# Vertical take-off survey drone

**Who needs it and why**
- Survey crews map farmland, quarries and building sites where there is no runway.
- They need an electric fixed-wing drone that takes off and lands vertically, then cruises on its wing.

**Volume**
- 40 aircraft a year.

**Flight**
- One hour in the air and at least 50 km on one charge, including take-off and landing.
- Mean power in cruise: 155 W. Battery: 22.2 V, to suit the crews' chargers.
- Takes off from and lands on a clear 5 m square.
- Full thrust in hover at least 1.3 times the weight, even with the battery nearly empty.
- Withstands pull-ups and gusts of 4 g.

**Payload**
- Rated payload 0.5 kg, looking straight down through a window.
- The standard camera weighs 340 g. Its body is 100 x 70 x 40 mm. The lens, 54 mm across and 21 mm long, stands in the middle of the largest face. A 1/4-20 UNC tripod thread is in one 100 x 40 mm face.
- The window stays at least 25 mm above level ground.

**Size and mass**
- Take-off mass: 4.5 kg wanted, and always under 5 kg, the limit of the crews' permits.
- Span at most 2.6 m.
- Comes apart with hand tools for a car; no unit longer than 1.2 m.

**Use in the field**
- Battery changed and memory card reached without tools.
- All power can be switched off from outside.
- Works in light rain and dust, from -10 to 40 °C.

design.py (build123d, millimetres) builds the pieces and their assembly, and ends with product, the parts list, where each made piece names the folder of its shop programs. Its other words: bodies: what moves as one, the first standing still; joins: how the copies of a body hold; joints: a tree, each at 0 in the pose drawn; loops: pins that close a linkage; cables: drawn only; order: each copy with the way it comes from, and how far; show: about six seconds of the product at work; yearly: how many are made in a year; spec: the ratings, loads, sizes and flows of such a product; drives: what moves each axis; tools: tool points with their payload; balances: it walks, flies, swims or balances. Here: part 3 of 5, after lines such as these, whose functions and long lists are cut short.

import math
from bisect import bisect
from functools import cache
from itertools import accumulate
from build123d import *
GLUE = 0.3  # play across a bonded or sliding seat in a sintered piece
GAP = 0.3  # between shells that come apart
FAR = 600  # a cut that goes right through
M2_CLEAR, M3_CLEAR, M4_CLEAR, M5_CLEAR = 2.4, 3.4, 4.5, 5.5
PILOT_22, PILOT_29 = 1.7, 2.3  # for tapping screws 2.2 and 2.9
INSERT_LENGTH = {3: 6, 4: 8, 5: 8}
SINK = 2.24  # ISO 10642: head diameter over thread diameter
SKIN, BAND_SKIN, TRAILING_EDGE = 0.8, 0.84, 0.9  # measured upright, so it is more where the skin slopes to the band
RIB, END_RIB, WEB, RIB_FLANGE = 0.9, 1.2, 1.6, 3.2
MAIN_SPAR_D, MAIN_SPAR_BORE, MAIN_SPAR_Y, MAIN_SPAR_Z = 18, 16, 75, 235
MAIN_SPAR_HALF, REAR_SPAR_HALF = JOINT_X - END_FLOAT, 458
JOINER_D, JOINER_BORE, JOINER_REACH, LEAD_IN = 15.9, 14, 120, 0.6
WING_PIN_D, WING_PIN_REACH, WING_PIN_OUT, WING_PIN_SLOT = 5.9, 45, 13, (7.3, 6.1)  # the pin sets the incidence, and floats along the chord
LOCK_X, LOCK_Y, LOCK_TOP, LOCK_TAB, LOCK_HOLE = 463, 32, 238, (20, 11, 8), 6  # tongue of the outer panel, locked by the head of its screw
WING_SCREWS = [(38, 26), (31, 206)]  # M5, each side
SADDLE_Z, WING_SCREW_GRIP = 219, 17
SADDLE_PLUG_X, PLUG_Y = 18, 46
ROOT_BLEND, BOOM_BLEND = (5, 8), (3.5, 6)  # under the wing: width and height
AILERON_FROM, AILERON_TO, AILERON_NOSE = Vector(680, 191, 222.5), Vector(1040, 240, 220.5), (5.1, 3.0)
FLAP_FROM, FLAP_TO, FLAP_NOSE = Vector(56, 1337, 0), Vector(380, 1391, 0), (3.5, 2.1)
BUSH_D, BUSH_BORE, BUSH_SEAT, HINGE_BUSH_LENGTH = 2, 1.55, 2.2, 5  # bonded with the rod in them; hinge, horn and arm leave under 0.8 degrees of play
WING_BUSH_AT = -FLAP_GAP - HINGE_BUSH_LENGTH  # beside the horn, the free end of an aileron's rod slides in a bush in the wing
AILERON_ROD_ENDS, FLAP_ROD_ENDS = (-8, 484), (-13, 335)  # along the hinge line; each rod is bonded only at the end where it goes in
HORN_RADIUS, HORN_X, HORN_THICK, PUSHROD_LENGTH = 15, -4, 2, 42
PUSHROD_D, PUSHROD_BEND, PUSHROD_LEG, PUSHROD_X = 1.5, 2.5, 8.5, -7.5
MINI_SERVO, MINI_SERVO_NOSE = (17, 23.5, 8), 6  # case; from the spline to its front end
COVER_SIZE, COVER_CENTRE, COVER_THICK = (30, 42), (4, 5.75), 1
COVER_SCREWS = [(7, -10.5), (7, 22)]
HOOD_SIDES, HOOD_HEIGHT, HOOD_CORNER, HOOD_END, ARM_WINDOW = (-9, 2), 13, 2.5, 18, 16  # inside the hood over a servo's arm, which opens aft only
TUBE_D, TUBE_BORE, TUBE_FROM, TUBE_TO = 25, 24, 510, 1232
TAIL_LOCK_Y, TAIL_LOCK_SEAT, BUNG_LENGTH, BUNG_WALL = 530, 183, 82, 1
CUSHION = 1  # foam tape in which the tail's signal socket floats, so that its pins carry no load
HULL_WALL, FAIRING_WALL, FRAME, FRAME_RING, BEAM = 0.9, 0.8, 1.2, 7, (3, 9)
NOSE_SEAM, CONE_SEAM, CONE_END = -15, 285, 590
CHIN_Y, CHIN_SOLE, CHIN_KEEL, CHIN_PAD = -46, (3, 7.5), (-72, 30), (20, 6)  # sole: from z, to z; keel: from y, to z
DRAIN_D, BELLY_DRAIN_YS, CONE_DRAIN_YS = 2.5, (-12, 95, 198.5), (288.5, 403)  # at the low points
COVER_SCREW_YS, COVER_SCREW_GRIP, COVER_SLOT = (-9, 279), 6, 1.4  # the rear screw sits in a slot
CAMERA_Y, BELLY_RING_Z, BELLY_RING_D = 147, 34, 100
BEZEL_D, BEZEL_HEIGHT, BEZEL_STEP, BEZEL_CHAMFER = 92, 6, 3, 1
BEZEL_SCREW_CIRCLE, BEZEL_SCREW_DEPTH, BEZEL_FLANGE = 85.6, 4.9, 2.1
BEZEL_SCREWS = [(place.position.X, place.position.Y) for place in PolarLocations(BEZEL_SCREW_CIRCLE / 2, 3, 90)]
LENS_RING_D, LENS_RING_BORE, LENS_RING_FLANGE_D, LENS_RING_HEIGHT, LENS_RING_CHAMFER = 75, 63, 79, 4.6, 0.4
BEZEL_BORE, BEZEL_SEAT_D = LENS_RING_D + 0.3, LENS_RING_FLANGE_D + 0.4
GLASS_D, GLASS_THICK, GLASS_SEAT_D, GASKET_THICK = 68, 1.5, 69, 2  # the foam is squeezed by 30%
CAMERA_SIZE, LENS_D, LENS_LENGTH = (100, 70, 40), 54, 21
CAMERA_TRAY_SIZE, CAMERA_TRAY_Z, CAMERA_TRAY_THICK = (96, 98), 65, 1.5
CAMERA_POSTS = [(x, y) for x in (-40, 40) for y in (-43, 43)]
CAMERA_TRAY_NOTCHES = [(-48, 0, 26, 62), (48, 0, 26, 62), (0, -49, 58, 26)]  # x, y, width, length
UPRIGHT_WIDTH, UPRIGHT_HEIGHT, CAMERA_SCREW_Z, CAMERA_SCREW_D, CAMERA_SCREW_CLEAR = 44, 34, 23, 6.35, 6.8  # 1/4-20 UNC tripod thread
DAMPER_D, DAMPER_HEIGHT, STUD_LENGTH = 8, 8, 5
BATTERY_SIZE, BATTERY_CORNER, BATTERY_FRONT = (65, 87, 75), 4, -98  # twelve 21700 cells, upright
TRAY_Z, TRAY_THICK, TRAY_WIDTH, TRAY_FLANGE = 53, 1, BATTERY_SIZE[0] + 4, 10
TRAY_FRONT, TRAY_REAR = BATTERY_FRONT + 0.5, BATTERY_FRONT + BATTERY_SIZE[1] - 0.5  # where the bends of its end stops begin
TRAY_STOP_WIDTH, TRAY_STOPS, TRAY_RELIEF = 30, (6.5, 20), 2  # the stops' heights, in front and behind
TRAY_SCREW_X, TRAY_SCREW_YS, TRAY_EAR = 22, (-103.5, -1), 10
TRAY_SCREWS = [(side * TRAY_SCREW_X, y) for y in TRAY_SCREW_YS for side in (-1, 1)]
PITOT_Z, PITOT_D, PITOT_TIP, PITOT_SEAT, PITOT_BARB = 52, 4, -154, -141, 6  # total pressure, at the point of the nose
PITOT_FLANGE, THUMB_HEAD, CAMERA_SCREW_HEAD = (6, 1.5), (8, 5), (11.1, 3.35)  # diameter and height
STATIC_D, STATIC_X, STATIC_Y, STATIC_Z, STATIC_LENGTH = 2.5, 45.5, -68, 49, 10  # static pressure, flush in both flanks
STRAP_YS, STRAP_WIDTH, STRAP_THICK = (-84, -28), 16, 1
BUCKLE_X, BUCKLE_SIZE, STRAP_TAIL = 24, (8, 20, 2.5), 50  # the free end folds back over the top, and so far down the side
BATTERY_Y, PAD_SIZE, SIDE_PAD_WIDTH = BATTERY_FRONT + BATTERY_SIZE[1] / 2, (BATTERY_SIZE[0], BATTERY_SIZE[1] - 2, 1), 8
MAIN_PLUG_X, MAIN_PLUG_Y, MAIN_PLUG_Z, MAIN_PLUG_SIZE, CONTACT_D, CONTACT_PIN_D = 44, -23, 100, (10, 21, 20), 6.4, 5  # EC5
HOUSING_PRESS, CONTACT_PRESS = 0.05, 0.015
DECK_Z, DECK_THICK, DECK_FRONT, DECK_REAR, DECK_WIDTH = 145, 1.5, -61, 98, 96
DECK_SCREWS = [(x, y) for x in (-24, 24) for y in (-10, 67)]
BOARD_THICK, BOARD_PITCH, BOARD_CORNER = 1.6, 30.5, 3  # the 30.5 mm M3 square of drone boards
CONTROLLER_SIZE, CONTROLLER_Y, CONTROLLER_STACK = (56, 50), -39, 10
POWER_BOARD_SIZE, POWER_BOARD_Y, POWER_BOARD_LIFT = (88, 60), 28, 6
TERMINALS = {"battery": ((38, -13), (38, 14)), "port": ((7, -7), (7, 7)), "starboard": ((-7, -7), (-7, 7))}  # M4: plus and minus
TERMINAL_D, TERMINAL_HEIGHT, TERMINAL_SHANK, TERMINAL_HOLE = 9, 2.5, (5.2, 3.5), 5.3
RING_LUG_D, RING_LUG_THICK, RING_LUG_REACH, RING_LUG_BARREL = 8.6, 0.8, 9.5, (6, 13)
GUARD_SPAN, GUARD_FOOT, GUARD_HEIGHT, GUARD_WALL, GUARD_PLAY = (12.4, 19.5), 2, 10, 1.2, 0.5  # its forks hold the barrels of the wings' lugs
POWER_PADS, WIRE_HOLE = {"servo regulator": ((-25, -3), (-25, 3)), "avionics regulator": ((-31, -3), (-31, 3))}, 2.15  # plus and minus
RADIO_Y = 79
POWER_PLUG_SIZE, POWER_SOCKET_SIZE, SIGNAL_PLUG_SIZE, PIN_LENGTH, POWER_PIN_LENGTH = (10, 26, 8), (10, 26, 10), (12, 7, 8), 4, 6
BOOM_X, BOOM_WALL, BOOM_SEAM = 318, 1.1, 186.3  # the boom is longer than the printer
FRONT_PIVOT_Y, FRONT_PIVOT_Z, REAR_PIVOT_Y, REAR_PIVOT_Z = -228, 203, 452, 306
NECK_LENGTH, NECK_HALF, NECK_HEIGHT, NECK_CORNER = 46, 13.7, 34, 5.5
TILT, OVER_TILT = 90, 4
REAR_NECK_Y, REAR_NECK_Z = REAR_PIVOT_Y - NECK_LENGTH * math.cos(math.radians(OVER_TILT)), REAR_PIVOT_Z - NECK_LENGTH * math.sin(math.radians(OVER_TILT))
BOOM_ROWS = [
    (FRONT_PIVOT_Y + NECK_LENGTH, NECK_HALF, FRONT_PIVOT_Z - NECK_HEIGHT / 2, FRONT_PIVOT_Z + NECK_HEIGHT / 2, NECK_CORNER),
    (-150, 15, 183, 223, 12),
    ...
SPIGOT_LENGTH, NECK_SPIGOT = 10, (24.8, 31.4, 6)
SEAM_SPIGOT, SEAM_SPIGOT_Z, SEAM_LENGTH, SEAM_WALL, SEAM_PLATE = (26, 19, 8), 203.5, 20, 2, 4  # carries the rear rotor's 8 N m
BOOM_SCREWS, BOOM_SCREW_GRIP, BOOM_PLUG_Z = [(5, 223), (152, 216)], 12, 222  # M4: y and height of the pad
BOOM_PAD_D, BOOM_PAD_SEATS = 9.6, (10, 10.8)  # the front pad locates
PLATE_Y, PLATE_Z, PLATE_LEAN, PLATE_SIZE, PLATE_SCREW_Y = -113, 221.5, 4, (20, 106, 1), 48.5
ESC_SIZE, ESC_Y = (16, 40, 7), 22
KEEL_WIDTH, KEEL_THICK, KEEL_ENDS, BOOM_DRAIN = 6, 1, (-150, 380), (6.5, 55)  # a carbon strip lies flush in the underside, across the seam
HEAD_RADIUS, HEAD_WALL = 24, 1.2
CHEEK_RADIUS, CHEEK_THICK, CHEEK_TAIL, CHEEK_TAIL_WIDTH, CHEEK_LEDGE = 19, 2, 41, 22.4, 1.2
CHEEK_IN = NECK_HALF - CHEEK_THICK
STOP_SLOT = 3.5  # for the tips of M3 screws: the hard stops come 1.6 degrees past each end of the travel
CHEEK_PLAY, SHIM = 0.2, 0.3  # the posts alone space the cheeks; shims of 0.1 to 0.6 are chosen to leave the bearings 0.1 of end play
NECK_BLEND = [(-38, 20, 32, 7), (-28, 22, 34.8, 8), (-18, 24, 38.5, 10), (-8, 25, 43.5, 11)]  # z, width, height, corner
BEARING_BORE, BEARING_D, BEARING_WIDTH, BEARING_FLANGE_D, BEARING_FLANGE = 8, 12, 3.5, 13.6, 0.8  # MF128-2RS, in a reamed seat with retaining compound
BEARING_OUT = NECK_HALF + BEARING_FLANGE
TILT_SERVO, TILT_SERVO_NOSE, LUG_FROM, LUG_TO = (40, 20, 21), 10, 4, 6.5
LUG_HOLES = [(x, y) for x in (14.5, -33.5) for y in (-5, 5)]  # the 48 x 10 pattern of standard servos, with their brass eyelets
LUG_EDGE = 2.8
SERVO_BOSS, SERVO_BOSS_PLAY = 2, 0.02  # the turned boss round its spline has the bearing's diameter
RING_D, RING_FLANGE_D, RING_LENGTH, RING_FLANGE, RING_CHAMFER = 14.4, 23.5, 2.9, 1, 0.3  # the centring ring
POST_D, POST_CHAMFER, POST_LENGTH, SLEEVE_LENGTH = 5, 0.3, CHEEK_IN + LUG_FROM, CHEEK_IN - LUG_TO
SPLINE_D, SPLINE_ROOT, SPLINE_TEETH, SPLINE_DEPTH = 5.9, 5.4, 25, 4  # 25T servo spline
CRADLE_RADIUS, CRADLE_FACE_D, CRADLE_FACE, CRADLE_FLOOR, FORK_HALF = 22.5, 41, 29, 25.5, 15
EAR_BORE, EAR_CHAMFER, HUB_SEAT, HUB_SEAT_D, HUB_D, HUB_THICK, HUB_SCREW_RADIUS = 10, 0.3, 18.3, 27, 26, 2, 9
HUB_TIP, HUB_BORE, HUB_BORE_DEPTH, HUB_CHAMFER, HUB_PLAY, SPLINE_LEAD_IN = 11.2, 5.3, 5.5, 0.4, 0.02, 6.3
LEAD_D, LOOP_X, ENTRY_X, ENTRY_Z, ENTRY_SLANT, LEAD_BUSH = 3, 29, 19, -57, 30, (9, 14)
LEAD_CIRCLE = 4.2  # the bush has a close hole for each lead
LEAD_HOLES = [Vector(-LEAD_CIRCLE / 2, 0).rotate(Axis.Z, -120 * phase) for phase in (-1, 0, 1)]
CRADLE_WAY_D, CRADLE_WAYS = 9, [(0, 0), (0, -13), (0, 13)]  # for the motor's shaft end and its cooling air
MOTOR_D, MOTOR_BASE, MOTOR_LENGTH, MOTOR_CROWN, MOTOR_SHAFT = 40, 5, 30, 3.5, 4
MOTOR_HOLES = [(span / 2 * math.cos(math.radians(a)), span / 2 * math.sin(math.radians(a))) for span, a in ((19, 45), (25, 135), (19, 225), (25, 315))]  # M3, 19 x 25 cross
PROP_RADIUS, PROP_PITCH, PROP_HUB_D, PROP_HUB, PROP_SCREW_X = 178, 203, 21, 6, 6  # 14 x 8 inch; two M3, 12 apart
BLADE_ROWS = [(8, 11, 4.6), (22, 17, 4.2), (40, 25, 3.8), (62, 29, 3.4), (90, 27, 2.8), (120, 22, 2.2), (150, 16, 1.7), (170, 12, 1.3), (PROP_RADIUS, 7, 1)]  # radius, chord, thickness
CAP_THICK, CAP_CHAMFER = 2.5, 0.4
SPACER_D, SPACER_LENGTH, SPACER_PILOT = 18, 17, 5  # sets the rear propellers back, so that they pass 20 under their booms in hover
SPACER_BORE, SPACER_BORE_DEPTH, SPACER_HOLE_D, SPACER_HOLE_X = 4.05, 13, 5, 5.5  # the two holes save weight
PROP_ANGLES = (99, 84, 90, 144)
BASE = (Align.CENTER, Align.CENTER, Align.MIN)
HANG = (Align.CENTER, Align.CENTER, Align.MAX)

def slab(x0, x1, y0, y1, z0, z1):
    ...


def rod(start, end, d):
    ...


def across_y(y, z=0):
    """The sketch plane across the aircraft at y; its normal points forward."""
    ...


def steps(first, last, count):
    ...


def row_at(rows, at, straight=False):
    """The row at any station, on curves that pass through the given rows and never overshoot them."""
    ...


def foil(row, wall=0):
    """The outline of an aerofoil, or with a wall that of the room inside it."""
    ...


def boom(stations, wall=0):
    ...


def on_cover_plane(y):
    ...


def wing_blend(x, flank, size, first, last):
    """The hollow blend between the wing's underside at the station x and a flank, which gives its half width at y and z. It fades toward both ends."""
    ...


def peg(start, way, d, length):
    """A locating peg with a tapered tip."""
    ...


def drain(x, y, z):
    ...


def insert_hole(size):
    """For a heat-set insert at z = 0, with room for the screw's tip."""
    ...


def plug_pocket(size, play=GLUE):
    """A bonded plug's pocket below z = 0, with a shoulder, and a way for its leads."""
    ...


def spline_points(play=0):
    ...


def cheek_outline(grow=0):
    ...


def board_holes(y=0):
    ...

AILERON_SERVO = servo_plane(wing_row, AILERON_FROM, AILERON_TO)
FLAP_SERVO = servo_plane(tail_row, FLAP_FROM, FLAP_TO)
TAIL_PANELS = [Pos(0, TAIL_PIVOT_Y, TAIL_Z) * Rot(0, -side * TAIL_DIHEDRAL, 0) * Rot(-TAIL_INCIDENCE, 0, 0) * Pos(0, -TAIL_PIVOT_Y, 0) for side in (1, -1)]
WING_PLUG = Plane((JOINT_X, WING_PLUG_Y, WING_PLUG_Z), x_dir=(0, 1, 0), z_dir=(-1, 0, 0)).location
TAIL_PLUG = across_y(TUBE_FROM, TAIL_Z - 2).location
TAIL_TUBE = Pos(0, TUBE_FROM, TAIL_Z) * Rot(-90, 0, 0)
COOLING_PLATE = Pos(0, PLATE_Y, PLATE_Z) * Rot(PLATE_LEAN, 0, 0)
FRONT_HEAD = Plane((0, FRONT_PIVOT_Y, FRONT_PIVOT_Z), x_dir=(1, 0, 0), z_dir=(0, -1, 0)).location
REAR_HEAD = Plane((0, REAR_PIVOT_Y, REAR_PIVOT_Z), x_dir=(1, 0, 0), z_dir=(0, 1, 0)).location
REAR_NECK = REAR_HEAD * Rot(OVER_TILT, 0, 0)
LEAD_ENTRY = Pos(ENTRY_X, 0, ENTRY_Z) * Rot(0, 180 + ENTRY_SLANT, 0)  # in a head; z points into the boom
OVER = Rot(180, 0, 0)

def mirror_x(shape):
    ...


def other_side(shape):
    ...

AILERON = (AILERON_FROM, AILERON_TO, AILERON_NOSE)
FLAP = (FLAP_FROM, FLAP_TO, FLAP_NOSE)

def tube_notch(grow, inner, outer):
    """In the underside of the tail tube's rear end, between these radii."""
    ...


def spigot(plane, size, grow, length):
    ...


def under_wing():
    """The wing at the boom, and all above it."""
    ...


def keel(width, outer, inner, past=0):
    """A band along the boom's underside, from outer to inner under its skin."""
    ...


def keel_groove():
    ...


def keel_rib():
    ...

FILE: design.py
def lead_entry(neck):
    """The slanted boss for the motor leads' bush, and its bore."""
    d, length = LEAD_BUSH
    place = neck * LEAD_ENTRY
    return place * rod((0, 0, 0), (0, 0, length + 5), d + 2.4), [place * rod((0, 0, -3), (0, 0, length), d + 0.1), place * rod((0, 0, 0), (0, 0, length + 12), LEAD_CIRCLE + LEAD_D + 0.2)]


def boom_x(y, z):
    """The boom's half width at this place."""
    _, half, _, top, corner = row_at(BOOM_ROWS, y)
    return half - corner + math.sqrt(corner**2 - max(z - top + corner, 0) ** 2)


def make_front_boom():
    front, seat = BOOM_ROWS[0][0], under_wing()
    pads = [(0, y, z) for y, z in BOOM_SCREWS]
    width, length, thick = PLATE_SIZE
    (boss, bore), blend = lead_entry(FRONT_HEAD), wing_blend(BOOM_X, boom_x, BOOM_BLEND, 0.08, 0.95)
    with BuildPart() as room:
        add(boom(steps(front, BOOM_SEAM, 20), BOOM_WALL))
        add(slab(-FAR, FAR, front + SPIGOT_LENGTH, BOOM_SEAM - SEAM_LENGTH, 0, FAR), mode=Mode.INTERSECT)
        add([Pos(0, -1, -BOOM_WALL - 0.1) * seat, keel_rib()], mode=Mode.SUBTRACT)
        with Locations(*pads):  # hard points
            Box(40, 3, 22, mode=Mode.SUBTRACT)
            Cylinder(max(BOOM_PAD_SEATS) / 2 + FRAME, 22, mode=Mode.SUBTRACT)
        with Locations((0, PLUG_Y, BOOM_PLUG_Z)):
            Box(POWER_PLUG_SIZE[0] + 6, POWER_PLUG_SIZE[1] + 6, 2 * POWER_PLUG_SIZE[2] + 2.6, mode=Mode.SUBTRACT)
        with Locations(COOLING_PLATE * Pos(0, 0, -1.2)):
            Box(width + 10, length + 3, 10, align=BASE, mode=Mode.SUBTRACT)
            with GridLocations(0, 2 * PLATE_SCREW_Y, 1, 2):
                Cylinder(3, 6, align=HANG, mode=Mode.SUBTRACT)
    with BuildPart() as part:
        add(boom(steps(front, BOOM_SEAM, 20)))
        add([blend, mirror_x(blend)])
        add(seat, mode=Mode.SUBTRACT)
        add(room.part, mode=Mode.SUBTRACT)
        add(boss)
        add([*bore, keel_groove()], mode=Mode.SUBTRACT)
        add([drain(side * BOOM_DRAIN[0], BOOM_DRAIN[1], row_at(BOOM_ROWS, BOOM_DRAIN[1])[2]) for side in (-1, 1)], mode=Mode.SUBTRACT)
        add(spigot(across_y(front, FRONT_PIVOT_Z), NECK_SPIGOT, GLUE / 2, -SPIGOT_LENGTH - 0.5), mode=Mode.SUBTRACT)
        add(spigot(across_y(BOOM_SEAM, SEAM_SPIGOT_Z), SEAM_SPIGOT, GLUE / 2, SEAM_LENGTH + 0.5), mode=Mode.SUBTRACT)
        for pad, seat_d in zip(pads, BOOM_PAD_SEATS):
            with Locations(pad):
                Cylinder(seat_d / 2, 10, align=BASE, mode=Mode.SUBTRACT)
                add(insert_hole(4), mode=Mode.SUBTRACT)
        with Locations((0, PLUG_Y, BOOM_PLUG_Z)):
            Box(POWER_PLUG_SIZE[0] + 3.2, POWER_PLUG_SIZE[1] + 3.2, 10, align=BASE, mode=Mode.SUBTRACT)
            add(plug_pocket(POWER_PLUG_SIZE), mode=Mode.SUBTRACT)
        with BuildSketch(COOLING_PLATE):
            RectangleRounded(width + 0.4, length + 0.4, 3.2)
        extrude(amount=10, mode=Mode.SUBTRACT)
        with Locations(COOLING_PLATE):
            Box(ESC_SIZE[0] + 1, 2 * ESC_Y + ESC_SIZE[1] + 2, 4, mode=Mode.SUBTRACT)
            with GridLocations(0, 2 * PLATE_SCREW_Y, 1, 2):
                Cylinder(PILOT_22 / 2, 8, align=HANG, mode=Mode.SUBTRACT)
    return part.part


def make_rear_boom():
    seam, end = across_y(BOOM_SEAM, SEAM_SPIGOT_Z), Plane(REAR_NECK * Pos(0, 0, -NECK_LENGTH))
    (boss, bore), stations = lead_entry(REAR_NECK), steps(BOOM_SEAM - 2 * SEAM_LENGTH, REAR_NECK_Y + 2, 22)
    with BuildPart() as room:
        add(boom(stations, BOOM_WALL))
        add(slab(-FAR, FAR, BOOM_SEAM + SEAM_PLATE, REAR_NECK_Y - SPIGOT_LENGTH + 1, 0, FAR), mode=Mode.INTERSECT)
        add(keel_rib(), mode=Mode.SUBTRACT)
    with BuildPart() as part:
        add(boom(stations))
        for plane in (seam, end):
            split(bisect_by=plane, keep=Keep.BOTTOM)
        add(room.part, mode=Mode.SUBTRACT)
        add([spigot(seam, SEAM_SPIGOT, 0, SEAM_LENGTH), boss])
        add(spigot(seam.offset(-SEAM_PLATE - 0.5), SEAM_SPIGOT, -SEAM_WALL, SEAM_LENGTH + SEAM_PLATE + 1), mode=Mode.SUBTRACT)
        add(spigot(end, NECK_SPIGOT, GLUE / 2, -SPIGOT_LENGTH - 0.5), mode=Mode.SUBTRACT)
        add([*bore, keel_groove()], mode=Mode.SUBTRACT)
    return part.part


def head_drum(radius, half, flat_radius):
    """The round end of a boom, about the pivot."""
    with BuildPart() as part:
        with BuildSketch():
            with BuildLine():
                Polyline((-half, flat_radius), (-half, 0), (half, 0), (half, flat_radius))
                ThreePointArc((half, flat_radius), (0, radius), (-half, flat_radius))
            make_face()
        revolve(axis=Axis.X)
    return part.part

def make_tilt_housing():
    neck, room_half = (2 * NECK_HALF, NECK_HEIGHT, NECK_CORNER), CHEEK_IN - CHEEK_LEDGE + 0.2
    sides = [Plane((0, 0, 0), x_dir=(0, 0, 1), z_dir=(side, 0, 0)) for side in (-1, 1)]
    with BuildPart() as part:
        add(head_drum(HEAD_RADIUS, NECK_HALF, CHEEK_RADIUS + 1.2))
        add(spigot(Plane.XY, neck, 0, -NECK_LENGTH))
        for z, width, height, corner in NECK_BLEND:
            with BuildSketch(Plane.XY.offset(z)):
                RectangleRounded(width, height, corner)
        loft()
        add(spigot(Plane.XY.offset(-NECK_LENGTH), NECK_SPIGOT, 0, -SPIGOT_LENGTH))
        chamfer(part.faces().sort_by(Axis.Z)[0].edges(), 0.4)
        add(head_drum(HEAD_RADIUS - HEAD_WALL, room_half, CHEEK_RADIUS + 1.5), mode=Mode.SUBTRACT)
        add(spigot(Plane.XY, (2 * room_half, NECK_HEIGHT - 2 * HEAD_WALL, 4), 0, -NECK_LENGTH + 2), mode=Mode.SUBTRACT)
        add(spigot(Plane.XY.offset(-NECK_LENGTH + 2), (2 * room_half, NECK_SPIGOT[1] - 2 * HEAD_WALL, 4.5), 0, -SPIGOT_LENGTH - 3), mode=Mode.SUBTRACT)
        for side in sides:
            with BuildSketch(side.offset(CHEEK_IN - CHEEK_PLAY)):
                add(cheek_outline(GLUE / 2))
            extrude(amount=5, mode=Mode.SUBTRACT)
            with BuildSketch(side):
                Circle(CHEEK_RADIUS - CHEEK_LEDGE)
                with Locations((-CHEEK_TAIL / 2 + 1.5, 0)):
                    Rectangle(CHEEK_TAIL - 3, TILT_SERVO[1] + 2 * GAP)
                with Locations(*LUG_HOLES):
                    Circle(LUG_EDGE + GAP)
            extrude(amount=NECK_HALF, mode=Mode.SUBTRACT)
        add(rod((0, 2 - HEAD_RADIUS, 0), (0, -1 - HEAD_RADIUS, 0), DRAIN_D), mode=Mode.SUBTRACT)
    return part.part


# ---------------------------------------------------------------- tilt heads: metal pieces
def countersunk(size, clear):
    """A hole down from z = 0 for an ISO 10642 screw."""
    head = SINK * size
    return Solid.make_cone(head / 2, clear / 2, (head - clear) / 2, Plane.XY.rotated((180, 0, 0))).fuse(rod((0, 0, 0), (0, 0, -6), clear))


def cheek(stops):
    """stops: the angles at which the arcs begin, in which the tips of the hub's screws run."""
    with BuildPart() as part:
        with BuildSketch():
            add(cheek_outline())
            Circle(BEARING_D / 2, mode=Mode.SUBTRACT)
            for start in stops:
                with BuildLine(mode=Mode.PRIVATE):
                    arc = CenterArc((0, 0), HUB_SCREW_RADIUS, start, -TILT - OVER_TILT)
                SlotArc(arc, STOP_SLOT, mode=Mode.SUBTRACT)
        extrude(amount=CHEEK_THICK)
        with Locations(*((x, y, CHEEK_THICK) for x, y in LUG_HOLES)):
            CounterSinkHole(M2_CLEAR / 2, SINK, counter_sink_angle=90)
    return part.part


def make_idle_cheek():
    return cheek(())


def make_drive_cheek():
    return cheek((-90, -270))


def make_centring_ring():
    """One bore takes the drive bearing and the servo's boss, and the flange closes the stop slots from behind"""
    with BuildPart() as part:
        Cylinder(RING_FLANGE_D / 2, RING_FLANGE, align=HANG)
        Cylinder(RING_D / 2, RING_LENGTH, align=HANG)
        Hole(BEARING_D / 2)
        chamfer(part.edges().filter_by(GeomType.CIRCLE).group_by(SortBy.RADIUS)[0].sort_by(Axis.Z)[0], RING_CHAMFER)
    return part.part


def make_servo_post():
    with BuildPart() as part:
        Cylinder(POST_D / 2, POST_LENGTH, align=BASE)
        chamfer(part.edges().filter_by(GeomType.CIRCLE), POST_CHAMFER)
        Hole(1)  # M2
    return part.part


def make_servo_sleeve():
    with BuildPart() as part:
        Cylinder(POST_D / 2, SLEEVE_LENGTH, align=BASE)
        chamfer(part.edges().filter_by(GeomType.CIRCLE), POST_CHAMFER)
        Hole(M2_CLEAR / 2)
    return part.part


def make_motor_cradle():
    with BuildPart() as part:
        with BuildSketch(Plane.XZ):
            with BuildLine():
                RadiusArc((0, -CRADLE_RADIUS), (CRADLE_RADIUS, 0), -CRADLE_RADIUS)
                Polyline((CRADLE_RADIUS, 0), (CRADLE_FACE_D / 2, CRADLE_FACE), (0, CRADLE_FACE), (0, -CRADLE_RADIUS))
            make_face()
        revolve(axis=Axis.Z)
        with Locations((0, 0, CRADLE_FLOOR)):
            Box(2 * FORK_HALF, 60, 60, align=HANG, mode=Mode.SUBTRACT)
        for side in (-1, 1):
            with Locations(Plane((side * HUB_SEAT, 0, 0), x_dir=(0, 1, 0), z_dir=(side, 0, 0))):
                Cylinder(HUB_SEAT_D / 2, 10, align=BASE, mode=Mode.SUBTRACT)
                CounterSinkHole(EAR_BORE / 2, EAR_BORE / 2 + EAR_CHAMFER, 5, 90)
                with GridLocations(2 * HUB_SCREW_RADIUS, 0, 2, 1):
                    Cylinder(1.5, 5, align=HANG, mode=Mode.SUBTRACT)  # M3
        with Locations(*(Pos(x, y, CRADLE_FLOOR) * OVER for x, y in MOTOR_HOLES)):
            add(countersunk(3, M3_CLEAR), mode=Mode.SUBTRACT)
        with Locations(*((x, y, CRADLE_FACE) for x, y in CRADLE_WAYS)):
            Hole(CRADLE_WAY_D / 2, CRADLE_FACE - CRADLE_FLOOR)
    return part.part


def hub_profile():
    """Radius and distance from the boom's middle: journal, pilot in the ear, flange."""
    journal, pilot, flange, top, shoulder = (BEARING_BORE - HUB_PLAY) / 2, (EAR_BORE - HUB_PLAY) / 2, HUB_D / 2, HUB_SEAT + HUB_THICK, BEARING_OUT + SHIM + 0.05
    return [(journal - 0.3, HUB_TIP), (journal, HUB_TIP + 0.3), (journal, shoulder), (pilot - 0.3, shoulder), (pilot, shoulder + 0.3),
            (pilot, HUB_SEAT), (flange, HUB_SEAT), (flange, top - HUB_CHAMFER), (flange - HUB_CHAMFER, top)]


def make_tilt_hub():
    with BuildPart() as part:
        with BuildSketch(Plane.XZ):
            Polygon((0, HUB_TIP), *hub_profile(), (0, HUB_SEAT + HUB_THICK), align=None)
        revolve(axis=Axis.Z)
        with BuildSketch(Plane.XY.offset(HUB_TIP)):
            Polygon(*spline_points(), align=None)
        extrude(amount=SPLINE_DEPTH, mode=Mode.SUBTRACT)
        with Locations((0, 0, HUB_TIP)):
            Cylinder(HUB_BORE / 2, HUB_BORE_DEPTH, align=BASE, mode=Mode.SUBTRACT)  # room for the broach's chips
            Cone(SPLINE_LEAD_IN / 2, 0, SPLINE_LEAD_IN / 2, align=BASE, mode=Mode.SUBTRACT)
        with Locations(*((0, side * HUB_SCREW_RADIUS, HUB_SEAT + HUB_THICK) for side in (-1, 1))):
            add(countersunk(3, M3_CLEAR), mode=Mode.SUBTRACT)
    return part.part


def make_propeller_cap():
    with BuildPart() as part:
        Cylinder(PROP_HUB_D / 2, CAP_THICK, align=BASE)
        chamfer(part.edges().filter_by(GeomType.CIRCLE).sort_by(Axis.Z)[-1], CAP_CHAMFER)
        with Locations(*((0, side * PROP_SCREW_X, CAP_THICK) for side in (-1, 1))):
            add(countersunk(3, M3_CLEAR), mode=Mode.SUBTRACT)
    return part.part


def make_propeller_spacer():
    """It sits on the motor's shaft, and its pilot centres the propeller."""
    with BuildPart() as part:
        Cylinder(SPACER_D / 2, SPACER_LENGTH, align=BASE)
        Cylinder(MOTOR_SHAFT / 2, SPACER_LENGTH + SPACER_PILOT, align=BASE)
        chamfer(part.edges().filter_by(GeomType.CIRCLE).sort_by(Axis.Z)[-1], CAP_CHAMFER)
        with Locations(OVER):
            CounterSinkHole(SPACER_BORE / 2, MOTOR_SHAFT / 2 + CAP_CHAMFER, SPACER_BORE_DEPTH, 90)
        with GridLocations(0, 2 * PROP_SCREW_X, 1, 2):
            Hole(M3_CLEAR / 2)
        with GridLocations(2 * SPACER_HOLE_X, 0, 2, 1):
            Hole(SPACER_HOLE_D / 2)
    return part.part


def make_cooling_plate():
    width, length, thick = PLATE_SIZE
    with BuildPart() as part:
        with BuildSketch():
            RectangleRounded(width, length, 3)
            with GridLocations(0, 2 * PLATE_SCREW_Y, 1, 2):
                Circle(M2_CLEAR / 2, mode=Mode.SUBTRACT)
        extrude(amount=thick)
    return part.part


# ---------------------------------------------------------------- servo fittings
def hood(wall):
    """Over a servo's arm, from the top of its cover: a quarter round in front, and straight behind it."""
    (left, right), height = HOOD_SIDES, HOOD_HEIGHT + wall
    with BuildPart() as part:
        with BuildSketch(Plane.YZ.offset(left - wall)):
            with BuildLine():
                nose = CenterArc((0, 0), height, 90, 90)
                Polyline(nose @ 1, (HOOD_END, 0), (HOOD_END, height), nose @ 0)
            make_face()
        extrude(amount=right - left + 2 * wall)
        fillet([edge for edge in part.edges().filter_by(Plane.YZ) if edge.center().Z > 0.1 and edge.center().Y < HOOD_END - 0.1], HOOD_CORNER + wall)
    return Pos(0, 0, COVER_THICK) * part.part


@cache
def make_servo_cover_port():
    """It goes down over the finished linkage: the arm through its window, the pushrod through its slot"""
    with BuildPart() as part:
        with BuildSketch():
            with Locations(COVER_CENTRE):
                RectangleRounded(*COVER_SIZE, 2)
            with Locations(*COVER_SCREWS):
                Circle(M2_CLEAR / 2 + 0.1, mode=Mode.SUBTRACT)
            with Locations((sum(HOOD_SIDES) / 2, 0)):
                Rectangle(HOOD_SIDES[1] - HOOD_SIDES[0], ARM_WINDOW, mode=Mode.SUBTRACT)
            with Locations((PUSHROD_X, 0)):
                Rectangle(2 * (PUSHROD_X - HOOD_SIDES[0]), COVER_SIZE[1], align=(Align.CENTER, Align.MIN), mode=Mode.SUBTRACT)
        extrude(amount=COVER_THICK)
        add(hood(SKIN))
        add(hood(0), mode=Mode.SUBTRACT)
    return part.part


def make_servo_cover_starboard():
    return other_side(make_servo_cover_port())


def make_pushrod():
    with BuildPart() as part:
        with BuildLine() as path:
            FilletPolyline((PUSHROD_LEG, 0), (0, 0), (0, PUSHROD_LENGTH), (PUSHROD_LEG, PUSHROD_LENGTH), radius=PUSHROD_BEND)
        with BuildSketch(Plane.YZ.offset(PUSHROD_LEG)):
            Circle(PUSHROD_D / 2)
        sweep(path=path.wire())
    return part.part


# ---------------------------------------------------------------- window, trays, deck and boards
def make_bezel():
    with BuildPart() as part:
        Cylinder(BEZEL_D / 2, BEZEL_HEIGHT, align=BASE)
        chamfer(part.edges().filter_by(GeomType.CIRCLE).sort_by(Axis.Z)[0], BEZEL_CHAMFER)
        Hole(BEZEL_BORE / 2)
        with Locations((0, 0, BEZEL_STEP)):
            Cylinder(BEZEL_SEAT_D / 2, BEZEL_HEIGHT, align=BASE, mode=Mode.SUBTRACT)
        with Locations((0, 0, BEZEL_HEIGHT)):
            with Locations(*BEZEL_SCREWS):
                Hole(PILOT_22 / 2, BEZEL_SCREW_DEPTH)
    return part.part


def make_lens_ring():
    with BuildPart() as part:
        Cylinder(LENS_RING_D / 2, BEZEL_STEP, align=BASE)
        with Locations((0, 0, BEZEL_STEP)):
            Cylinder(LENS_RING_FLANGE_D / 2, LENS_RING_HEIGHT - BEZEL_STEP, align=BASE)
        Hole(LENS_RING_BORE / 2)
        with Locations((0, 0, LENS_RING_HEIGHT)):
            Hole(GLASS_SEAT_D / 2, GLASS_THICK)
        chamfer(part.faces().sort_by(Axis.Z)[0].edges(), LENS_RING_CHAMFER)
    return part.part


def make_window_gasket():
    with BuildPart() as part:
        with BuildSketch():
            Circle(LENS_RING_FLANGE_D / 2 - 0.5)
            Circle(LENS_RING_BORE / 2 + 0.5, mode=Mode.SUBTRACT)
        extrude(amount=GASKET_THICK)
    return part.part


def bent_corner(plane, thick, width):
    """A quarter bend of inner radius one thickness, about the plane's normal, in its first quadrant."""
    with BuildPart() as part:
        with BuildSketch(plane):
            Circle(2 * thick)
            Circle(thick, mode=Mode.SUBTRACT)
            Rectangle(2 * thick, 2 * thick, align=(Align.MIN, Align.MIN), mode=Mode.INTERSECT)
        extrude(amount=width / 2, both=True)
    return part.part


def tray_floor():
    """The flat of the battery tray between its four bends: two ears for screws at each end, and lightening slots."""
    t, middle = TRAY_THICK, (TRAY_FRONT + TRAY_REAR) / 2
    with BuildSketch() as floor:
        with Locations((0, middle)):
            Rectangle(TRAY_WIDTH - 4 * t, TRAY_REAR - TRAY_FRONT)
        for x, y in TRAY_SCREWS:
            with Locations((x, (y + middle) / 2)):
                SlotCenterToCenter(abs(y - middle), TRAY_EAR, rotation=90)
        with Locations(*TRAY_SCREWS):
            Circle(M3_CLEAR / 2, mode=Mode.SUBTRACT)
        with Locations(*((side * (TRAY_STOP_WIDTH + TRAY_RELIEF) / 2, y) for side in (-1, 1) for y in (TRAY_FRONT, TRAY_REAR))):
            SlotOverall(2 * TRAY_RELIEF, TRAY_RELIEF, rotation=90, mode=Mode.SUBTRACT)
        with Locations(*((0, y) for y in STRAP_YS)):
            SlotOverall(46, 13, mode=Mode.SUBTRACT)
    return floor.sketch


def make_battery_tray():
    """Its end stops hold the pack at the place where the aircraft balances."""
    t, half, middle, length = TRAY_THICK, TRAY_WIDTH / 2, (TRAY_FRONT + TRAY_REAR) / 2, TRAY_REAR - TRAY_FRONT
    with BuildPart() as part:
        extrude(tray_floor(), amount=t, dir=(0, 0, 1))
        for side, root, height in zip((-1, 1), (TRAY_FRONT, TRAY_REAR), TRAY_STOPS):
            add(bent_corner(Plane((side * (half - 2 * t), middle, 2 * t), x_dir=(side, 0, 0), z_dir=(0, side, 0)), t, length))
            with Locations((side * (half - t / 2), middle, 2 * t)):
                Box(t, length, TRAY_FLANGE - 2 * t, align=BASE)
            add(bent_corner(Plane((0, root, 2 * t), x_dir=(0, side, 0), z_dir=(-side, 0, 0)), t, TRAY_STOP_WIDTH))
            with Locations((0, root + side * 1.5 * t, 2 * t)):
                Box(TRAY_STOP_WIDTH, t, height - 2 * t, align=BASE)
    return part.part


def foam_pad(width):
    with BuildPart() as part:
        with BuildSketch():
            Rectangle(width, PAD_SIZE[1])
        extrude(amount=PAD_SIZE[2])
    return part.part


def make_battery_pad():
    return foam_pad(PAD_SIZE[0])


def make_side_pad():
    return foam_pad(SIDE_PAD_WIDTH)


CAMERA_BASE_Y = CAMERA_SIZE[1] / 2  # where the camera's tripod face meets the upright


def make_camera_tray():
    t, (width, length), root = CAMERA_TRAY_THICK, CAMERA_TRAY_SIZE, CAMERA_BASE_Y - CAMERA_TRAY_THICK
    with BuildPart() as part:
        with BuildSketch():
            RectangleRounded(width, length, 6)
            with Locations((0, root)):
                Rectangle(UPRIGHT_WIDTH + 4, length, align=(Align.CENTER, Align.MIN), mode=Mode.SUBTRACT)
                with GridLocations(UPRIGHT_WIDTH + 2, 0, 2, 1):
                    SlotOverall(4, 2, rotation=90, mode=Mode.SUBTRACT)  # bend reliefs
            Circle(LENS_D / 2 + 1, mode=Mode.SUBTRACT)
            for x, y, across, long in CAMERA_TRAY_NOTCHES:
                with Locations((x, y)):
                    RectangleRounded(across, long, 8, mode=Mode.SUBTRACT)
            with Locations(*CAMERA_POSTS):
                Circle(M3_CLEAR / 2, mode=Mode.SUBTRACT)
        extrude(amount=t)
        add(bent_corner(Plane((0, root, 2 * t), x_dir=(0, 1, 0), z_dir=(-1, 0, 0)), t, UPRIGHT_WIDTH))
        with BuildSketch(across_y(CAMERA_BASE_Y, 2 * t)):
            Rectangle(UPRIGHT_WIDTH, UPRIGHT_HEIGHT - 2 * t, align=(Align.CENTER, Align.MIN))
            with Locations((0, CAMERA_SCREW_Z - 2 * t)):
                Circle(CAMERA_SCREW_CLEAR / 2, mode=Mode.SUBTRACT)
        extrude(amount=-t)
    return part.part


def deck_outline():
    half, nose = DECK_WIDTH / 2, 24
    side = [(nose, DECK_FRONT), (nose + 6, NOSE_SEAM), (nose + 6, RADIO_Y - 32), (half, RADIO_Y - 18), (half, DECK_REAR)]
    return [*side, *((-x, y) for x, y in side[::-1])]


def deck_windows():
    """x, y, width, length; they save weight."""
    return [(0, CONTROLLER_Y, 36, 20), (0, POWER_BOARD_Y, 48, 20), (0, -4, 30, 22), (0, 55, 30, 10)]


def deck_holes():
    return [*DECK_SCREWS, *board_holes(CONTROLLER_Y), *board_holes(POWER_BOARD_Y)]


def make_avionics_deck():
    with BuildPart() as part:
        with BuildSketch():
            Polygon(*deck_outline(), align=None)
            for x, y, width, length in deck_windows():
                with Locations((x, y)):
                    RectangleRounded(width, length, 3, mode=Mode.SUBTRACT)
            with Locations(*deck_holes()):
                Circle(M3_CLEAR / 2, mode=Mode.SUBTRACT)
        extrude(amount=DECK_THICK)
    return part.part


def board(size):
    with BuildPart() as part:
        with BuildSketch():
            RectangleRounded(*size, BOARD_CORNER)
            with Locations(*board_holes()):
                Circle(1.6, mode=Mode.SUBTRACT)
        extrude(amount=BOARD_THICK)
    return part.part


def make_flight_controller():
    return board(CONTROLLER_SIZE)


def make_power_board():
    with BuildPart() as part:
        add(board(POWER_BOARD_SIZE))
        for holes, d in ((POWER_PADS, WIRE_HOLE), (TERMINALS, TERMINAL_HOLE)):
            with Locations(*(place for poles in holes.values() for place in poles)):
                Hole(d / 2)
    return part.part


def make_terminal_guard():
    """A fork round each barrel keeps the wings' lugs from turning, and a wall parts plus from minus"""
    (inner, outer), pole = GUARD_SPAN, TERMINALS["port"][1][1]
    fork, half = RING_LUG_BARREL[0] + GUARD_PLAY + GUARD_WALL, BOARD_PITCH / 2 + 3
    with BuildPart() as part:
        with GridLocations(inner + outer, 0, 2, 1):
            Box(outer - inner, 2 * half, GUARD_FOOT, align=BASE)
            with GridLocations(0, 2 * pole, 1, 2):
                with GridLocations(0, fork, 1, 2):
                    Box(outer - inner, GUARD_WALL, GUARD_HEIGHT, align=BASE)
        chamfer(part.edges().filter_by(Axis.X).group_by(Axis.Z)[-1], 0.3)
        Box(2 * outer, WEB, GUARD_HEIGHT, align=BASE)
        with Locations(*board_holes()):
            Hole(M3_CLEAR / 2)
    return part.part


# ---------------------------------------------------------------- bought pieces
def make_screw(d, length, head_d, head_height, key, kind="cap"):
    """A cap, button or countersunk screw; z = 0 bears on the work."""
    with BuildPart() as part:
        Cylinder(d / 2, length, align=HANG)
        if kind == "countersunk":
            Cone(d / 2, head_d / 2, head_height, align=HANG)
        else:
            Cylinder(head_d / 2, head_height, align=BASE)
            fillet(part.edges().filter_by(GeomType.CIRCLE).sort_by(Axis.Z)[-1], head_height * (0.8 if kind == "button" else 0.1))
        with BuildSketch(Plane.XY.offset(0 if kind == "countersunk" else head_height)):
            RegularPolygon(key / 2, 6, major_radius=False)
        extrude(amount=-0.55 * head_height, mode=Mode.SUBTRACT)
    return part.part


def make_countersunk_screw(d, length):
    return make_screw(d, length, SINK * d, (SINK - 1) * d / 2, 0.65 * d, "countersunk")


def make_tapping_screw(d, length, head_d, head_height):
    with BuildPart() as part:
        Cylinder(head_d / 2, head_height, align=BASE)
        fillet(part.edges().filter_by(GeomType.CIRCLE).sort_by(Axis.Z)[-1], head_height / 2)
        Cylinder(d / 2, length - 0.8 * d, align=HANG)
        with Locations((0, 0, -length)):
            Cone(d / 10, d / 2, 0.8 * d, align=BASE)
        with Locations((0, 0, head_height)):
            for turn in (0, 90):
                Box(head_d / 2, d / 5, head_height, rotation=(0, 0, turn), mode=Mode.SUBTRACT)
    return part.part


def make_tube(d, bore, length, lead_in=0):
    with BuildPart() as part:
        Cylinder(d / 2, length, align=BASE)
        if lead_in:
            chamfer(part.edges().filter_by(GeomType.CIRCLE), lead_in)
        if bore:
            Hole(bore / 2)
    return part.part


def make_main_spar():
    with BuildPart() as part:
        add(make_tube(MAIN_SPAR_D, MAIN_SPAR_BORE, 2 * MAIN_SPAR_HALF))
        chamfer(part.edges().filter_by(GeomType.CIRCLE).group_by(SortBy.RADIUS)[0], LEAD_IN)
    return part.part


def make_boom_keel():
    with BuildPart() as part:
        add(keel(KEEL_WIDTH, 0.1, KEEL_THICK + 0.1))
    return part.part


def make_bar(width, thick, length):
    with BuildPart() as part:
        Box(width, thick, length, align=BASE)
    return part.part


def make_thumb_screw(d, length, head_d, head_height):
    with BuildPart() as part:
        Cylinder(head_d / 2, head_height, align=BASE)
        chamfer(part.edges().filter_by(GeomType.CIRCLE), 0.4)
        with PolarLocations(head_d / 2 + 0.2, 16):
            Cylinder(head_d / 16, head_height, align=BASE, mode=Mode.SUBTRACT)
        Cylinder(d / 2, length, align=HANG)
    return part.part


def make_chin_pad():
    d, height = CHIN_PAD
    with BuildPart() as part:
        Cone(0.42 * d, d / 2, height, align=HANG)
    return part.part


def make_lead_bush():
    with BuildPart() as part:
        Cylinder(LEAD_BUSH[0] / 2, LEAD_BUSH[1], align=BASE)
        with Locations(*LEAD_HOLES):
            Hole(LEAD_D / 2)
    return part.part


def make_socket_cushion():
    width, length, depth = SIGNAL_PLUG_SIZE
    with BuildPart() as part:
        with BuildSketch():
            Rectangle(width + 2 * CUSHION, length + 2 * CUSHION)
            Rectangle(width, length, mode=Mode.SUBTRACT)
        extrude(amount=-depth)
    return part.part


def make_terminal():
    """A brass bush, tapped M4, whose flange is soldered on the board."""
    with BuildPart() as part:
        Cylinder(TERMINAL_D / 2, TERMINAL_HEIGHT, align=BASE)
        Cylinder(TERMINAL_SHANK[0] / 2, TERMINAL_SHANK[1], align=HANG)
        Hole(2)
    return part.part


def make_ring_lug():
    """Angled: its barrel stands up, beside the screw."""
    d, height = RING_LUG_BARREL
    with BuildPart() as part:
        with BuildSketch():
            Circle(RING_LUG_D / 2)
            Rectangle(RING_LUG_REACH, d - 1, align=(Align.MIN, Align.CENTER))
            Circle(M4_CLEAR / 2, mode=Mode.SUBTRACT)
        extrude(amount=RING_LUG_THICK / 2, both=True)
        with Locations((RING_LUG_REACH, 0, -RING_LUG_THICK / 2)):
            Cylinder(d / 2, height + RING_LUG_THICK / 2, align=BASE)
    return part.part


def make_insert(size):
    with BuildPart() as part:
        Cylinder((size + 1) / 2, INSERT_LENGTH[size], align=HANG)
        Hole(size / 2)
    return part.part


def make_nut():
    with BuildPart() as part:
        with BuildSketch():
            RegularPolygon(5.5 / 2, 6, major_radius=False)
            Circle(1.5, mode=Mode.SUBTRACT)
        extrude(amount=2.4)
    return part.part


def make_standoff(height, damper=False):
    """M3 stud below, M3 thread above: a nylon hexagon, or a round silicone damper."""
    with BuildPart() as part:
        with BuildSketch():
            Circle(DAMPER_D / 2) if damper else RegularPolygon(5.5 / 2, 6, major_radius=False)
        extrude(amount=height)
        Cylinder(1.5, STUD_LENGTH, align=HANG)
        with Locations((0, 0, height)):
            Hole(1.5, STUD_LENGTH)
    return part.part


def make_tail_tube():
    with BuildPart() as part:
        Cylinder(TUBE_D / 2, TUBE_TO - TUBE_FROM, align=BASE)
        Hole(TUBE_BORE / 2)
        add(rod((0, 0, TAIL_LOCK_Y - TUBE_FROM), (0, -TUBE_D, TAIL_LOCK_Y - TUBE_FROM), M3_CLEAR), mode=Mode.SUBTRACT)
        add(TAIL_TUBE.inverse() * tube_notch(0, 0, TUBE_D), mode=Mode.SUBTRACT)
    return part.part


def make_bearing_outer_ring():
    with BuildPart() as part:
        Cylinder(BEARING_D / 2, BEARING_WIDTH, align=HANG)
        Cylinder(BEARING_FLANGE_D / 2, BEARING_FLANGE, align=HANG)
        Hole(BEARING_D / 2 - 0.9)
    return part.part


def make_bearing_inner_ring():
    with BuildPart() as part:
        Cylinder(BEARING_D / 2 - 0.95, BEARING_WIDTH, align=HANG)
        Hole(BEARING_BORE / 2)
        chamfer(part.edges().filter_by(GeomType.CIRCLE).group_by(SortBy.RADIUS)[0], 0.15)
    return part.part


def make_tilt_servo_case():
    length, width, height = TILT_SERVO
    with BuildPart() as part:
        with Locations((TILT_SERVO_NOSE - length / 2, 0, -SERVO_BOSS / 2)):
            Box(length, width, height - SERVO_BOSS)
        fillet(part.edges().filter_by(Axis.Z), 2)
        Cylinder((BEARING_D - SERVO_BOSS_PLAY) / 2, height / 2, align=BASE)
        with BuildSketch(Plane.XY.offset(LUG_FROM)):
            (front, _), *_, (rear, side) = LUG_HOLES
            with Locations(((front + rear) / 2, 0)):
                RectangleRounded(front - rear + 2 * LUG_EDGE, 2 * (side + LUG_EDGE), LUG_EDGE)
            with Locations(*LUG_HOLES):
                Circle(M2_CLEAR / 2, mode=Mode.SUBTRACT)
        extrude(amount=LUG_TO - LUG_FROM)
        with Locations((0, 0, height / 2)):
            Hole(SPLINE_D / 2 + 0.03, 6)
    return part.part


def make_tilt_servo_output():
    top = TILT_SERVO[2] / 2
    with BuildPart() as part:
        with Locations((0, 0, top + 0.3)):
            Cylinder(SPLINE_D / 2, 6.25, align=HANG)
        with BuildSketch(Plane.XY.offset(top + 0.3)):
            Polygon(*spline_points(-0.01), align=None)
        extrude(amount=3.6)
    return part.part


def make_mini_servo_case():
    width, length, height = MINI_SERVO
    with BuildPart() as part:
        add(slab(0, width, -MINI_SERVO_NOSE, length - MINI_SERVO_NOSE, -height / 2, height / 2))
        fillet(part.edges().filter_by(Axis.X), 0.8)
        add(rod((0, 0, 0), (5, 0, 0), 4.06), mode=Mode.SUBTRACT)
    return part.part


def make_mini_servo_arm():
    with BuildPart() as part:
        with BuildSketch(Plane.YZ.offset(HORN_X)):
            Circle(3)
            SlotCenterPoint((0, HORN_RADIUS / 2), (0, HORN_RADIUS), 4.4)
            with Locations((0, HORN_RADIUS)):
                Circle(BUSH_BORE / 2, mode=Mode.SUBTRACT)
        extrude(amount=HORN_THICK)
        add([rod((HORN_X, 0, 0), (-0.2, 0, 0), 6), rod((-1, 0, 0), (4.95, 0, 0), 4)])
    return part.part


def make_motor_stator():
    """Base, bearing tube and a wound stator 35 x 15 with twelve teeth."""
    with BuildPart() as part:
        Cone(MOTOR_D / 2 - 2.5, MOTOR_D / 2 - 0.3, MOTOR_BASE, align=BASE)
        Cylinder(6, MOTOR_LENGTH - 5.1, align=BASE)
        with BuildSketch(Plane.XY.offset(MOTOR_BASE + 3)):
            Circle(17.5)
            with PolarLocations(14, 12):
                Rectangle(8, 1.4, mode=Mode.SUBTRACT)
        extrude(amount=15)
        Hole(2.02)
        with Locations(*MOTOR_HOLES):
            Cylinder(1.5, MOTOR_BASE, align=BASE, mode=Mode.SUBTRACT)
    return part.part


def make_motor_bell():
    """Bell with its magnets, shaft and propeller seat."""
    with BuildPart() as part:
        with Locations((0, 0, MOTOR_BASE + 0.5)):
            Cylinder(MOTOR_D / 2, MOTOR_LENGTH - MOTOR_BASE - MOTOR_CROWN - 0.5, align=BASE)
        with Locations((0, 0, MOTOR_LENGTH - MOTOR_CROWN)):
            Cone(MOTOR_D / 2, PROP_HUB_D / 2, MOTOR_CROWN - 0.5, align=BASE)
        Cylinder(17.8, MOTOR_LENGTH - 5, align=BASE, mode=Mode.SUBTRACT)
        with Locations((0, 0, MOTOR_LENGTH)):
            Cylinder(PROP_HUB_D / 2 - 1, 2, align=HANG)
        with Locations((0, 0, -2)):
            Cylinder(MOTOR_SHAFT / 2, MOTOR_LENGTH + PROP_HUB + 1, align=BASE)
        with Locations((0, 0, -0.1)):
            Cylinder(3.2, 0.6, align=HANG)  # circlip
        with Locations(*((0, side * PROP_SCREW_X, MOTOR_LENGTH) for side in (-1, 1))):
            Hole(1.5, 6)
    return part.part


@cache
def make_propeller_counterclockwise():
    """Seen from the side that it pulls toward, +z. The blades lie along x."""
    sections = []
    for radius in (8, 14, 22, 32, 46, 62, 82, 104, 126, 146, 160, 170, 175, PROP_RADIUS):
        _, chord, thick = row_at(BLADE_ROWS, radius)
        angle = math.atan(PROP_PITCH / (2 * math.pi * max(radius, 45))) * min(1, (radius - 6) / 30)
        ahead, up = chord * math.cos(angle), chord * math.sin(angle)
        sections.append(foil((radius, -0.5 * ahead, PROP_HUB / 2 + 0.5 * up, 0.5 * ahead, PROP_HUB / 2 - 0.5 * up, thick, 3)))
    with BuildPart() as part:
        Cylinder(PROP_HUB_D / 2, PROP_HUB, align=BASE)
        with PolarLocations(0, 2):
            add(Solid.make_loft(sections).mirror(Plane.XZ))
        Hole(2.03)
        with GridLocations(0, 2 * PROP_SCREW_X, 1, 2):
            Hole(1.6)
    return part.part


def make_propeller_clockwise():
    return other_side(make_propeller_counterclockwise())


def make_block(width, length, height, corner=1.5):
    with BuildPart() as part:
        Box(width, length, height, align=BASE)
        fillet(part.edges().filter_by(Axis.Y), corner)
    return part.part


def make_connector(size, pins, length, male):
    """The body lies below z = 0, where it meets its mate."""
    with BuildPart() as part:
        Box(*size, align=HANG)
        for x, y, d in pins:
            if male:
                add(peg((x, y, 0), (0, 0, 1), d, length))
            else:
                add(rod((x, y, 0), (x, y, -length - 0.5), d), mode=Mode.SUBTRACT)
    return part.part

def make_main_housing(pins):
    with BuildPart() as part:
        Box(*MAIN_PLUG_SIZE, align=HANG)
        with Locations(*pins):
            Hole((CONTACT_D - HOUSING_PRESS) / 2)
    return part.part


def make_main_contact(male):
    with BuildPart() as part:
        Cylinder(CONTACT_D / 2, MAIN_PLUG_SIZE[2], align=HANG)
        if male:
            Cylinder(CONTACT_PIN_D / 2, PIN_LENGTH, align=BASE)
        else:
            Hole((CONTACT_PIN_D - CONTACT_PRESS) / 2, PIN_LENGTH + 0.5)
    return part.part


def make_camera():
    """The lens looks down from z = 0; the tripod thread is in the face toward +y."""
    width, length, height = CAMERA_SIZE
    with BuildPart() as part:
        Box(width, length, height, align=BASE)
        fillet(part.edges(), 3)
        Cylinder(LENS_D / 2, LENS_LENGTH, align=HANG)
        with Locations((0, 0, -LENS_LENGTH)):
            Cone(LENS_D / 2 - 4, 10, 4, align=BASE, mode=Mode.SUBTRACT)
        screw_z = CAMERA_SCREW_Z - CAMERA_TRAY_THICK
        add(rod((0, CAMERA_BASE_Y, screw_z), (0, CAMERA_BASE_Y - 7, screw_z), CAMERA_SCREW_D), mode=Mode.SUBTRACT)
    return part.part


def make_battery_strap():
    """It runs round tray and pack and through its buckle, and is pulled back onto itself: 286 round, and 105 of lap."""
    top = TRAY_THICK + PAD_SIZE[2] + BATTERY_SIZE[2]
    side = [(TRAY_WIDTH / 2, 0), (TRAY_WIDTH / 2, TRAY_FLANGE), (BATTERY_SIZE[0] / 2, 2 * TRAY_FLANGE), (BATTERY_SIZE[0] / 2, top)]
    with BuildPart() as part:
        with BuildSketch(mode=Mode.PRIVATE) as held:
            Polygon(*side, *((-x, z) for x, z in side[::-1]), align=None)
            fillet(held.vertices().group_by(Axis.Y)[0], 2 * TRAY_THICK)
            fillet(held.vertices().group_by(Axis.Y)[-1], BATTERY_CORNER)
        with BuildSketch(mode=Mode.PRIVATE) as lap:
            offset(held.sketch, 2 * STRAP_THICK, kind=Kind.INTERSECTION)
            with Locations((BUCKLE_X, top - STRAP_TAIL)):
                Rectangle(FAR, FAR, align=(Align.MAX, Align.MIN), mode=Mode.INTERSECT)
        with BuildSketch(across_y(0)):
            offset(held.sketch, STRAP_THICK, kind=Kind.INTERSECTION)
            add(lap.sketch)
            add(held.sketch, mode=Mode.SUBTRACT)
        extrude(amount=STRAP_WIDTH / 2, both=True)
        with BuildSketch(Plane((BUCKLE_X, 0, top))):
            RectangleRounded(*BUCKLE_SIZE[:2], 2)
            Rectangle(BUCKLE_SIZE[0] / 2, STRAP_WIDTH, mode=Mode.SUBTRACT)
        extrude(amount=BUCKLE_SIZE[2])
    return part.part


def make_flanged(d, behind, flange_d, flange, nose_d, nose, bore=0):
    """A pitot tube or a push button: its flange stands on z = 0."""
    with BuildPart() as part:
        Cylinder(d / 2, behind, align=HANG)
        Cylinder(flange_d / 2, flange, align=BASE)
        Cylinder(nose_d / 2, nose, align=BASE)
        if bore:
            Hole(bore / 2)
    return part.part


# ---------------------------------------------------------------- places
def opposite(place, symmetry):
    """The place on the starboard side, for a piece that is symmetric across its own x, y or z."""
    plane = Plane(place)
    flip = lambda v, sign=1: Vector(-v.X, v.Y, v.Z) * sign
    return Plane(flip(plane.origin), x_dir=flip(plane.x_dir, -1 if symmetry == "x" else 1), z_dir=flip(plane.z_dir, -1 if symmetry == "z" else 1)).location


def pair(place, symmetry="x"):
    return [place, opposite(place, symmetry)]


def pointing(start, end):
    return Plane(start, z_dir=Vector(end) - Vector(start)).location


def point(place, x=0, y=0, z=0):
    return (place * Pos(x, y, z)).position


def way(place, x=0, y=0, z=1):
    return list(point(place, x, y, z) - point(place))


SIDES = ("port", "starboard")
BOOMS = [Pos(BOOM_X, 0, 0), Pos(-BOOM_X, 0, 0)]
CORNERS = ("front port", "front starboard", "rear starboard", "rear port")
HEADS = [BOOMS[0] * FRONT_HEAD, BOOMS[1] * FRONT_HEAD, BOOMS[1] * REAR_HEAD, BOOMS[0] * REAR_HEAD]
NECKS = [*HEADS[:2], BOOMS[1] * REAR_NECK, BOOMS[0] * REAR_NECK]


def flanks(heads, *sides):
    return [head * Plane((0, 0, 0), x_dir=(0, 0, 1), z_dir=(side, 0, 0)).location for side in sides for head in heads]


DRIVE_SIDES, IDLE_SIDES, HUB_SIDES = flanks(NECKS, 1), flanks(NECKS, -1), flanks(HEADS, 1, -1)
MOTORS = [head * Pos(0, 0, CRADLE_FACE) for head in HEADS]
ROTORS = [motor * Rot(0, 0, angle) for motor, angle in zip(MOTORS, PROP_ANGLES)]
PROP_FACES = [rotor * Pos(0, 0, MOTOR_LENGTH + SPACER_LENGTH * ("rear" in corner)) for corner, rotor in zip(CORNERS, ROTORS)]
PROP_SEATS = [face * (Pos(0, 0, PROP_HUB) * OVER if "rear" in corner else Pos()) for corner, face in zip(CORNERS, PROP_FACES)]  # the rear ones push
SURFACES = ("port aileron", "starboard aileron", "port tail flap", "starboard tail flap")
PORT_SERVOS = [AILERON_SERVO.location, TAIL_PANELS[0] * FLAP_SERVO.location]


def at_servos(local, symmetry):
    return [place for servo in PORT_SERVOS for place in pair(servo * local, symmetry)]


SERVOS = at_servos(Pos(), "y")
SERVO_COVERS = at_servos(Pos(0, 0, MINI_SERVO[2] / 2), "x")
HINGE_RODS = [pointing(*(start + (end - start).normalized() * at for at in ends)) for start, end, ends in ((AILERON_FROM, AILERON_TO, AILERON_ROD_ENDS), (FLAP_FROM, FLAP_TO, FLAP_ROD_ENDS))]
HINGE_ENDS = [[place * pointing(start, end) * Pos(0, 0, far * ((end - start).length - HINGE_BUSH_LENGTH)) for place, (start, end, _) in ((Pos(), AILERON), (TAIL_PANELS[0], FLAP))] for far in (0, 1)]
WING_BUSH = pointing(AILERON_FROM, AILERON_TO) * Pos(0, 0, WING_BUSH_AT)
DECK_TOP = DECK_Z + DECK_THICK
CONTROLLERS = [Pos(0, CONTROLLER_Y, DECK_TOP + DAMPER_HEIGHT + k * (BOARD_THICK + CONTROLLER_STACK)) for k in (0, 1)]
POWER_BOARD = Pos(0, POWER_BOARD_Y, DECK_TOP + POWER_BOARD_LIFT)
CAMERA_TRAY = Pos(0, CAMERA_Y, CAMERA_TRAY_Z) * Rot(0, 0, 180)  # the camera's screw faces the open nose, for a straight driver
POWER_PLUGS = [Pos(SADDLE_PLUG_X, PLUG_Y, SADDLE_Z), Pos(-SADDLE_PLUG_X, PLUG_Y, SADDLE_Z), *(place * Pos(0, PLUG_Y, BOOM_PLUG_Z) for place in BOOMS)]
SIGNAL_PLUGS = [*pair(WING_PLUG, "y"), TAIL_PLUG]
WING_BOSSES = [Pos(side * x, y, SADDLE_Z) for side in (1, -1) for x, y in WING_SCREWS]
BOOM_BOSSES = [place * Pos(0, y, z) for place in BOOMS for y, z in BOOM_SCREWS]
COVER_BOSSES = [on_cover_plane(y) for y in COVER_SCREW_YS]
LOCKS = pair(Pos(LOCK_X, LOCK_Y, LOCK_TOP))
PITOT = across_y(PITOT_SEAT + PITOT_FLANGE[1], PITOT_Z).location
STATIC_PORTS = pair(Pos(STATIC_X - STATIC_LENGTH, STATIC_Y, STATIC_Z) * Rot(0, 90, 0))
TERMINAL_SEATS = {name: [POWER_BOARD * Pos(x, y, BOARD_THICK) for x, y in poles] for name, poles in TERMINALS.items()}
RING_LUGS = {name: [seat * Pos(0, 0, TERMINAL_HEIGHT + RING_LUG_THICK / 2) * turn for seat in TERMINAL_SEATS[name]]
             for name, turn in (("battery", OVER), ("port", Pos()), ("starboard", Rot(0, 0, 180)))}
AIRSPEED_SIZE, ESC_PLACES = (16, 20, 8), [place * COOLING_PLATE * Pos(0, y, -ESC_SIZE[2]) for place in BOOMS for y in (-ESC_Y, ESC_Y)]
POWER_PINS = [(0, -9, 4), (0, 9, 4), (-2, -3, 1), (2, -3, 1), (2, 3, 1)]
SIGNAL_PINS, MAIN_PINS = [(x, 0, 1.5) for x in (-4, -1.5, 4)], [(0, -5.5), (1, 5.5)]
WING_PIN_LENGTH = WING_PIN_REACH + WING_PIN_OUT - 1

if __name__ == "__main__":
    front_boom, rear_boom, housing, cradle, hub = make_front_boom(), make_rear_boom(), make_tilt_housing(), make_motor_cradle(), make_tilt_hub()
    idle_cheek, drive_cheek, post, sleeve, centring_ring = make_idle_cheek(), make_drive_cheek(), make_servo_post(), make_servo_sleeve(), make_centring_ring()
    outer_ring, inner_ring, tilt_case, tilt_output = make_bearing_outer_ring(), make_bearing_inner_ring(), make_tilt_servo_case(), make_tilt_servo_output()
    stator, bell, cap, cooling_plate, esc = make_motor_stator(), make_motor_bell(), make_propeller_cap(), make_cooling_plate(), make_block(*ESC_SIZE)
    lead_bush, spacer, shim, boom_keel = make_lead_bush(), make_propeller_spacer(), make_tube(EAR_BORE, BEARING_BORE, SHIM), make_boom_keel()
    hinge_bush, horn_bush = (make_tube(BUSH_D, BUSH_BORE, length) for length in (HINGE_BUSH_LENGTH, HORN_THICK))
